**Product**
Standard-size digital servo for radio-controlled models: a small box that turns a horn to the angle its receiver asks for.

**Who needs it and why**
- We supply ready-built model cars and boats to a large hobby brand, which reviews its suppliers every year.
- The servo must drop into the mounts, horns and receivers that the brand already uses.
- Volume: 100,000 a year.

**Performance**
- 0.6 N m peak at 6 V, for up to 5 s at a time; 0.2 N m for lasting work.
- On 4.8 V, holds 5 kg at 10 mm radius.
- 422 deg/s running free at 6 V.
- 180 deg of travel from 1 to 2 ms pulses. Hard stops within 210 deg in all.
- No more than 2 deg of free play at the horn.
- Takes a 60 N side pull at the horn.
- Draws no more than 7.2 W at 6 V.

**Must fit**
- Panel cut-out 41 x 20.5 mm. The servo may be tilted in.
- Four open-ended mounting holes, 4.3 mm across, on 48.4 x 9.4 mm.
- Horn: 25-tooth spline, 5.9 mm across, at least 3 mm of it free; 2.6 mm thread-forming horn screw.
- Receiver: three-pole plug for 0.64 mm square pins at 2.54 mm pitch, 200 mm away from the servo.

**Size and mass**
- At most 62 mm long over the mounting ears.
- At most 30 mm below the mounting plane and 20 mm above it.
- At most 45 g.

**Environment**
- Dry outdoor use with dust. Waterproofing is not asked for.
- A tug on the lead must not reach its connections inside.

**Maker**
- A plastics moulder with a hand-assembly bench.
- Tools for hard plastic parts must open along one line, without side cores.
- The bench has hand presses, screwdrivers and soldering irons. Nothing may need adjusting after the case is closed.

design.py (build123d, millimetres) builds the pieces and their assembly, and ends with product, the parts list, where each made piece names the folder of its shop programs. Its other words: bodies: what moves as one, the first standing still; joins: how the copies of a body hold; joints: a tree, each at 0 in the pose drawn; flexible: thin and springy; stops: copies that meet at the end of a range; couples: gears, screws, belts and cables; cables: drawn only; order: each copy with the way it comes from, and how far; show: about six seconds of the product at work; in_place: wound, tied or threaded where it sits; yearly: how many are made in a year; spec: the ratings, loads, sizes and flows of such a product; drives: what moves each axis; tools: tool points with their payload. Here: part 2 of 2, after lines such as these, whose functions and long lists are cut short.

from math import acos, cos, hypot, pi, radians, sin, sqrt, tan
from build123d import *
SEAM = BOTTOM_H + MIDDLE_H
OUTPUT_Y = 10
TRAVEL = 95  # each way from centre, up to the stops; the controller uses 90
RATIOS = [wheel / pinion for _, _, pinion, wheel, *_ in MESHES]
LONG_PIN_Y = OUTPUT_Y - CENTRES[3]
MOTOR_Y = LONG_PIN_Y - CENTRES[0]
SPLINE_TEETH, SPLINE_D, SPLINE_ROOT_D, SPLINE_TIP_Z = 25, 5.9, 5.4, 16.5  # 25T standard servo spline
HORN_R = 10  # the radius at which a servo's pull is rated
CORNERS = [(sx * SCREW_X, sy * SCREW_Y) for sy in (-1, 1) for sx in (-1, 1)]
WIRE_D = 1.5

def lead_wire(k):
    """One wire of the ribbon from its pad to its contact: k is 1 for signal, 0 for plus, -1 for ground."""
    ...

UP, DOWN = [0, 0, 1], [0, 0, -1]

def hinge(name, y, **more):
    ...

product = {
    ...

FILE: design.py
    "joints": [
        hinge("output", OUTPUT_Y, range=[-TRAVEL, TRAVEL]),
        hinge("third gear", LONG_PIN_Y),
        hinge("second gear", MOTOR_Y),
        hinge("first gear", LONG_PIN_Y),
        hinge("rotor", MOTOR_Y),
    ],
    "stops": [{"joint": "output", "at": side * TRAVEL, "between": ["Output gear-1", "Top cover-1"]} for side in (-1, 1)],
    # Teeth, pins and the deck's boss run in silicone grease, which is no piece here
    "couples": [
        {"follows": "third gear", "drive": "output", "ratio": -RATIOS[3], "between": ["Third gear-1", "Output gear-1"]},
        {"follows": "second gear", "drive": "third gear", "ratio": -RATIOS[2], "between": ["Second gear-1", "Third gear-1"]},
        {"follows": "first gear", "drive": "second gear", "ratio": -RATIOS[1], "between": ["First gear-1", "Second gear-1"]},
        {"follows": "rotor", "drive": "first gear", "ratio": -RATIOS[0], "between": ["Motor pinion-1", "First gear-1"]},
    ],
    # The driver limits the motor to 1.32 A: 4.3 mN m x 210 x 66% = 0.60 N m at 6 V; 4.8 V gives 1.2 A and 0.54 N m.
    # A third of the stall torque is for lasting work; 17000 rpm / 210 = 486 deg/s, which leaves 13% for drag above the 422 asked.
    # After 10 s above 0.52 A, at the limit or under it, the controller falls back to 0.46 A (0.8 W) until it has cooled.
    # Tooth roots at stall, with their notch (VDI 2736): 43 MPa in the first mesh, 69 to 81 in the other three;
    # acetal bears 87 as a brief peak, and the rated torque asks 27. There is no clutch: a crash can strip the teeth.
    # Lost motion at the output, from teeth, bores and hub: 1.5 deg.
    "drives": [{"joint": "output", "by": ["Motor-1", "Motor rotor-1"], "rated": 0.2, "peak": 0.6, "speed": 422, "brake": False}],
    "tools": [{"on": "Output gear-1", "at": [0, OUTPUT_Y + HORN_R, SEAM + SPLINE_TIP_Z], "payload_kg": 5}],
    # Rails: +6V, 4.8 to 6 V and at most 1.15 A, from the receiver by the red and black wires to J1;
    #        +3V3, 5 mA, from the regulator U2, for the controller U1 and the potentiometer.
    # Pulse: white wire to J1, through 1k to U1.
    # Motor: H-bridge Q1 to Q4 (4 A) on the shunt R10, which U1 reads to limit the motor's current and the supply's; its tags are soldered into the board at M1.
    # Potentiometer: its three terminals are soldered into the board at RV1; the wiper goes through a filter to U1's converter.
    # There is no brake, fan or stop button: pulling the plug cuts the drive.
    # The case squeezes the grommet on the lead, which is bonded into it with a drop of cyanoacrylate and has slack behind it.
    "cables": [{"d": WIRE_D, "finish": finish, "through": lead_wire(k)} for k, finish in ((1, "white plastic"), (0, "#c0302c plastic"), (-1, "black plastic"))],
    # The potentiometer is centred with a 1.5 ms pulse before the output gear goes on.
    # The bearing is pressed into the top cover on the bench, by its outer ring; the cover then slips over journal and pins.
    "order": [
        {"put": ["Middle case-1"]},
        {"group": "motor", "steps": [{"put": ["Motor-1", "Motor rotor-1"]}, {"put": ["Motor pinion-1"], "from": UP, "travel": 5}]},
        {"put": ["@motor"], "from": DOWN, "travel": 28},
        {"put": ["Motor screw-1", "Motor screw-2"], "from": UP, "travel": 14},
        {"group": "board", "steps": [{"put": ["Control board-1"]}, {"put": ["Potentiometer-1", "Potentiometer shaft-1"], "from": UP, "travel": 10}]},
        {"put": ["@board"], "from": DOWN, "travel": 30},
        {"put": ["Grommet-1"], "from": DOWN, "travel": 8},
        {"put": ["First gear-1"], "path": [[0, 0.57, 0], [0, 0, 14]]},
        {"put": ["Long pin-1", "Short pin-1"], "from": UP, "travel": 14},
        {"put": ["Second gear-1"], "from": UP, "travel": 15},
        {"put": ["Output gear-1"], "from": UP, "travel": 12},
        {"put": ["Third gear-1"], "from": UP, "travel": 17},
        {"group": "cover", "steps": [{"put": ["Top cover-1"]}, {"put": ["Bearing inner ring-1", "Bearing outer ring-1"], "from": DOWN, "travel": 14}]},
        {"put": ["@cover"], "from": UP, "travel": 19},
        {"put": ["Bottom cover-1"], "from": DOWN, "travel": 6},
        {"put": [f"Case screw-{n + 1}" for n in range(len(CORNERS))], "from": DOWN, "travel": 34},
        {"put": ["Label-1"], "from": UP, "travel": 8},
        {"put": ["Plug housing-1", "Plug contact-1", "Plug contact-2", "Plug contact-3"], "from": UP, "travel": 12},
        {"put": ["Twist tie-1"], "in_place": "tied"},
    ],
    "show": [
        {"move": {"output": 90}, "seconds": 1},
        {"move": {"output": -90}, "seconds": 1.6},
        {"move": {"output": 45}, "seconds": 1.2},
        {"move": {"output": -45}, "seconds": 1},
        {"move": {"output": 0}, "seconds": 1},
    ],
    "spec": {
        "grams": 37, "volts": 6, "watts": 7.2,
        "work": [{"drive": "rotor", "by": "motor", "out": "output", "travel": 180, "newtons": 600, "rated": 4.3}],
        "loads": [{"joint": "output", "newton_metres": 0.6}, {"on": "Output gear-1", "newtons": 60, "way": [1, 0, 0], "at": [0, OUTPUT_Y, SEAM + SPLINE_TIP_Z - 2]}],
    },
}
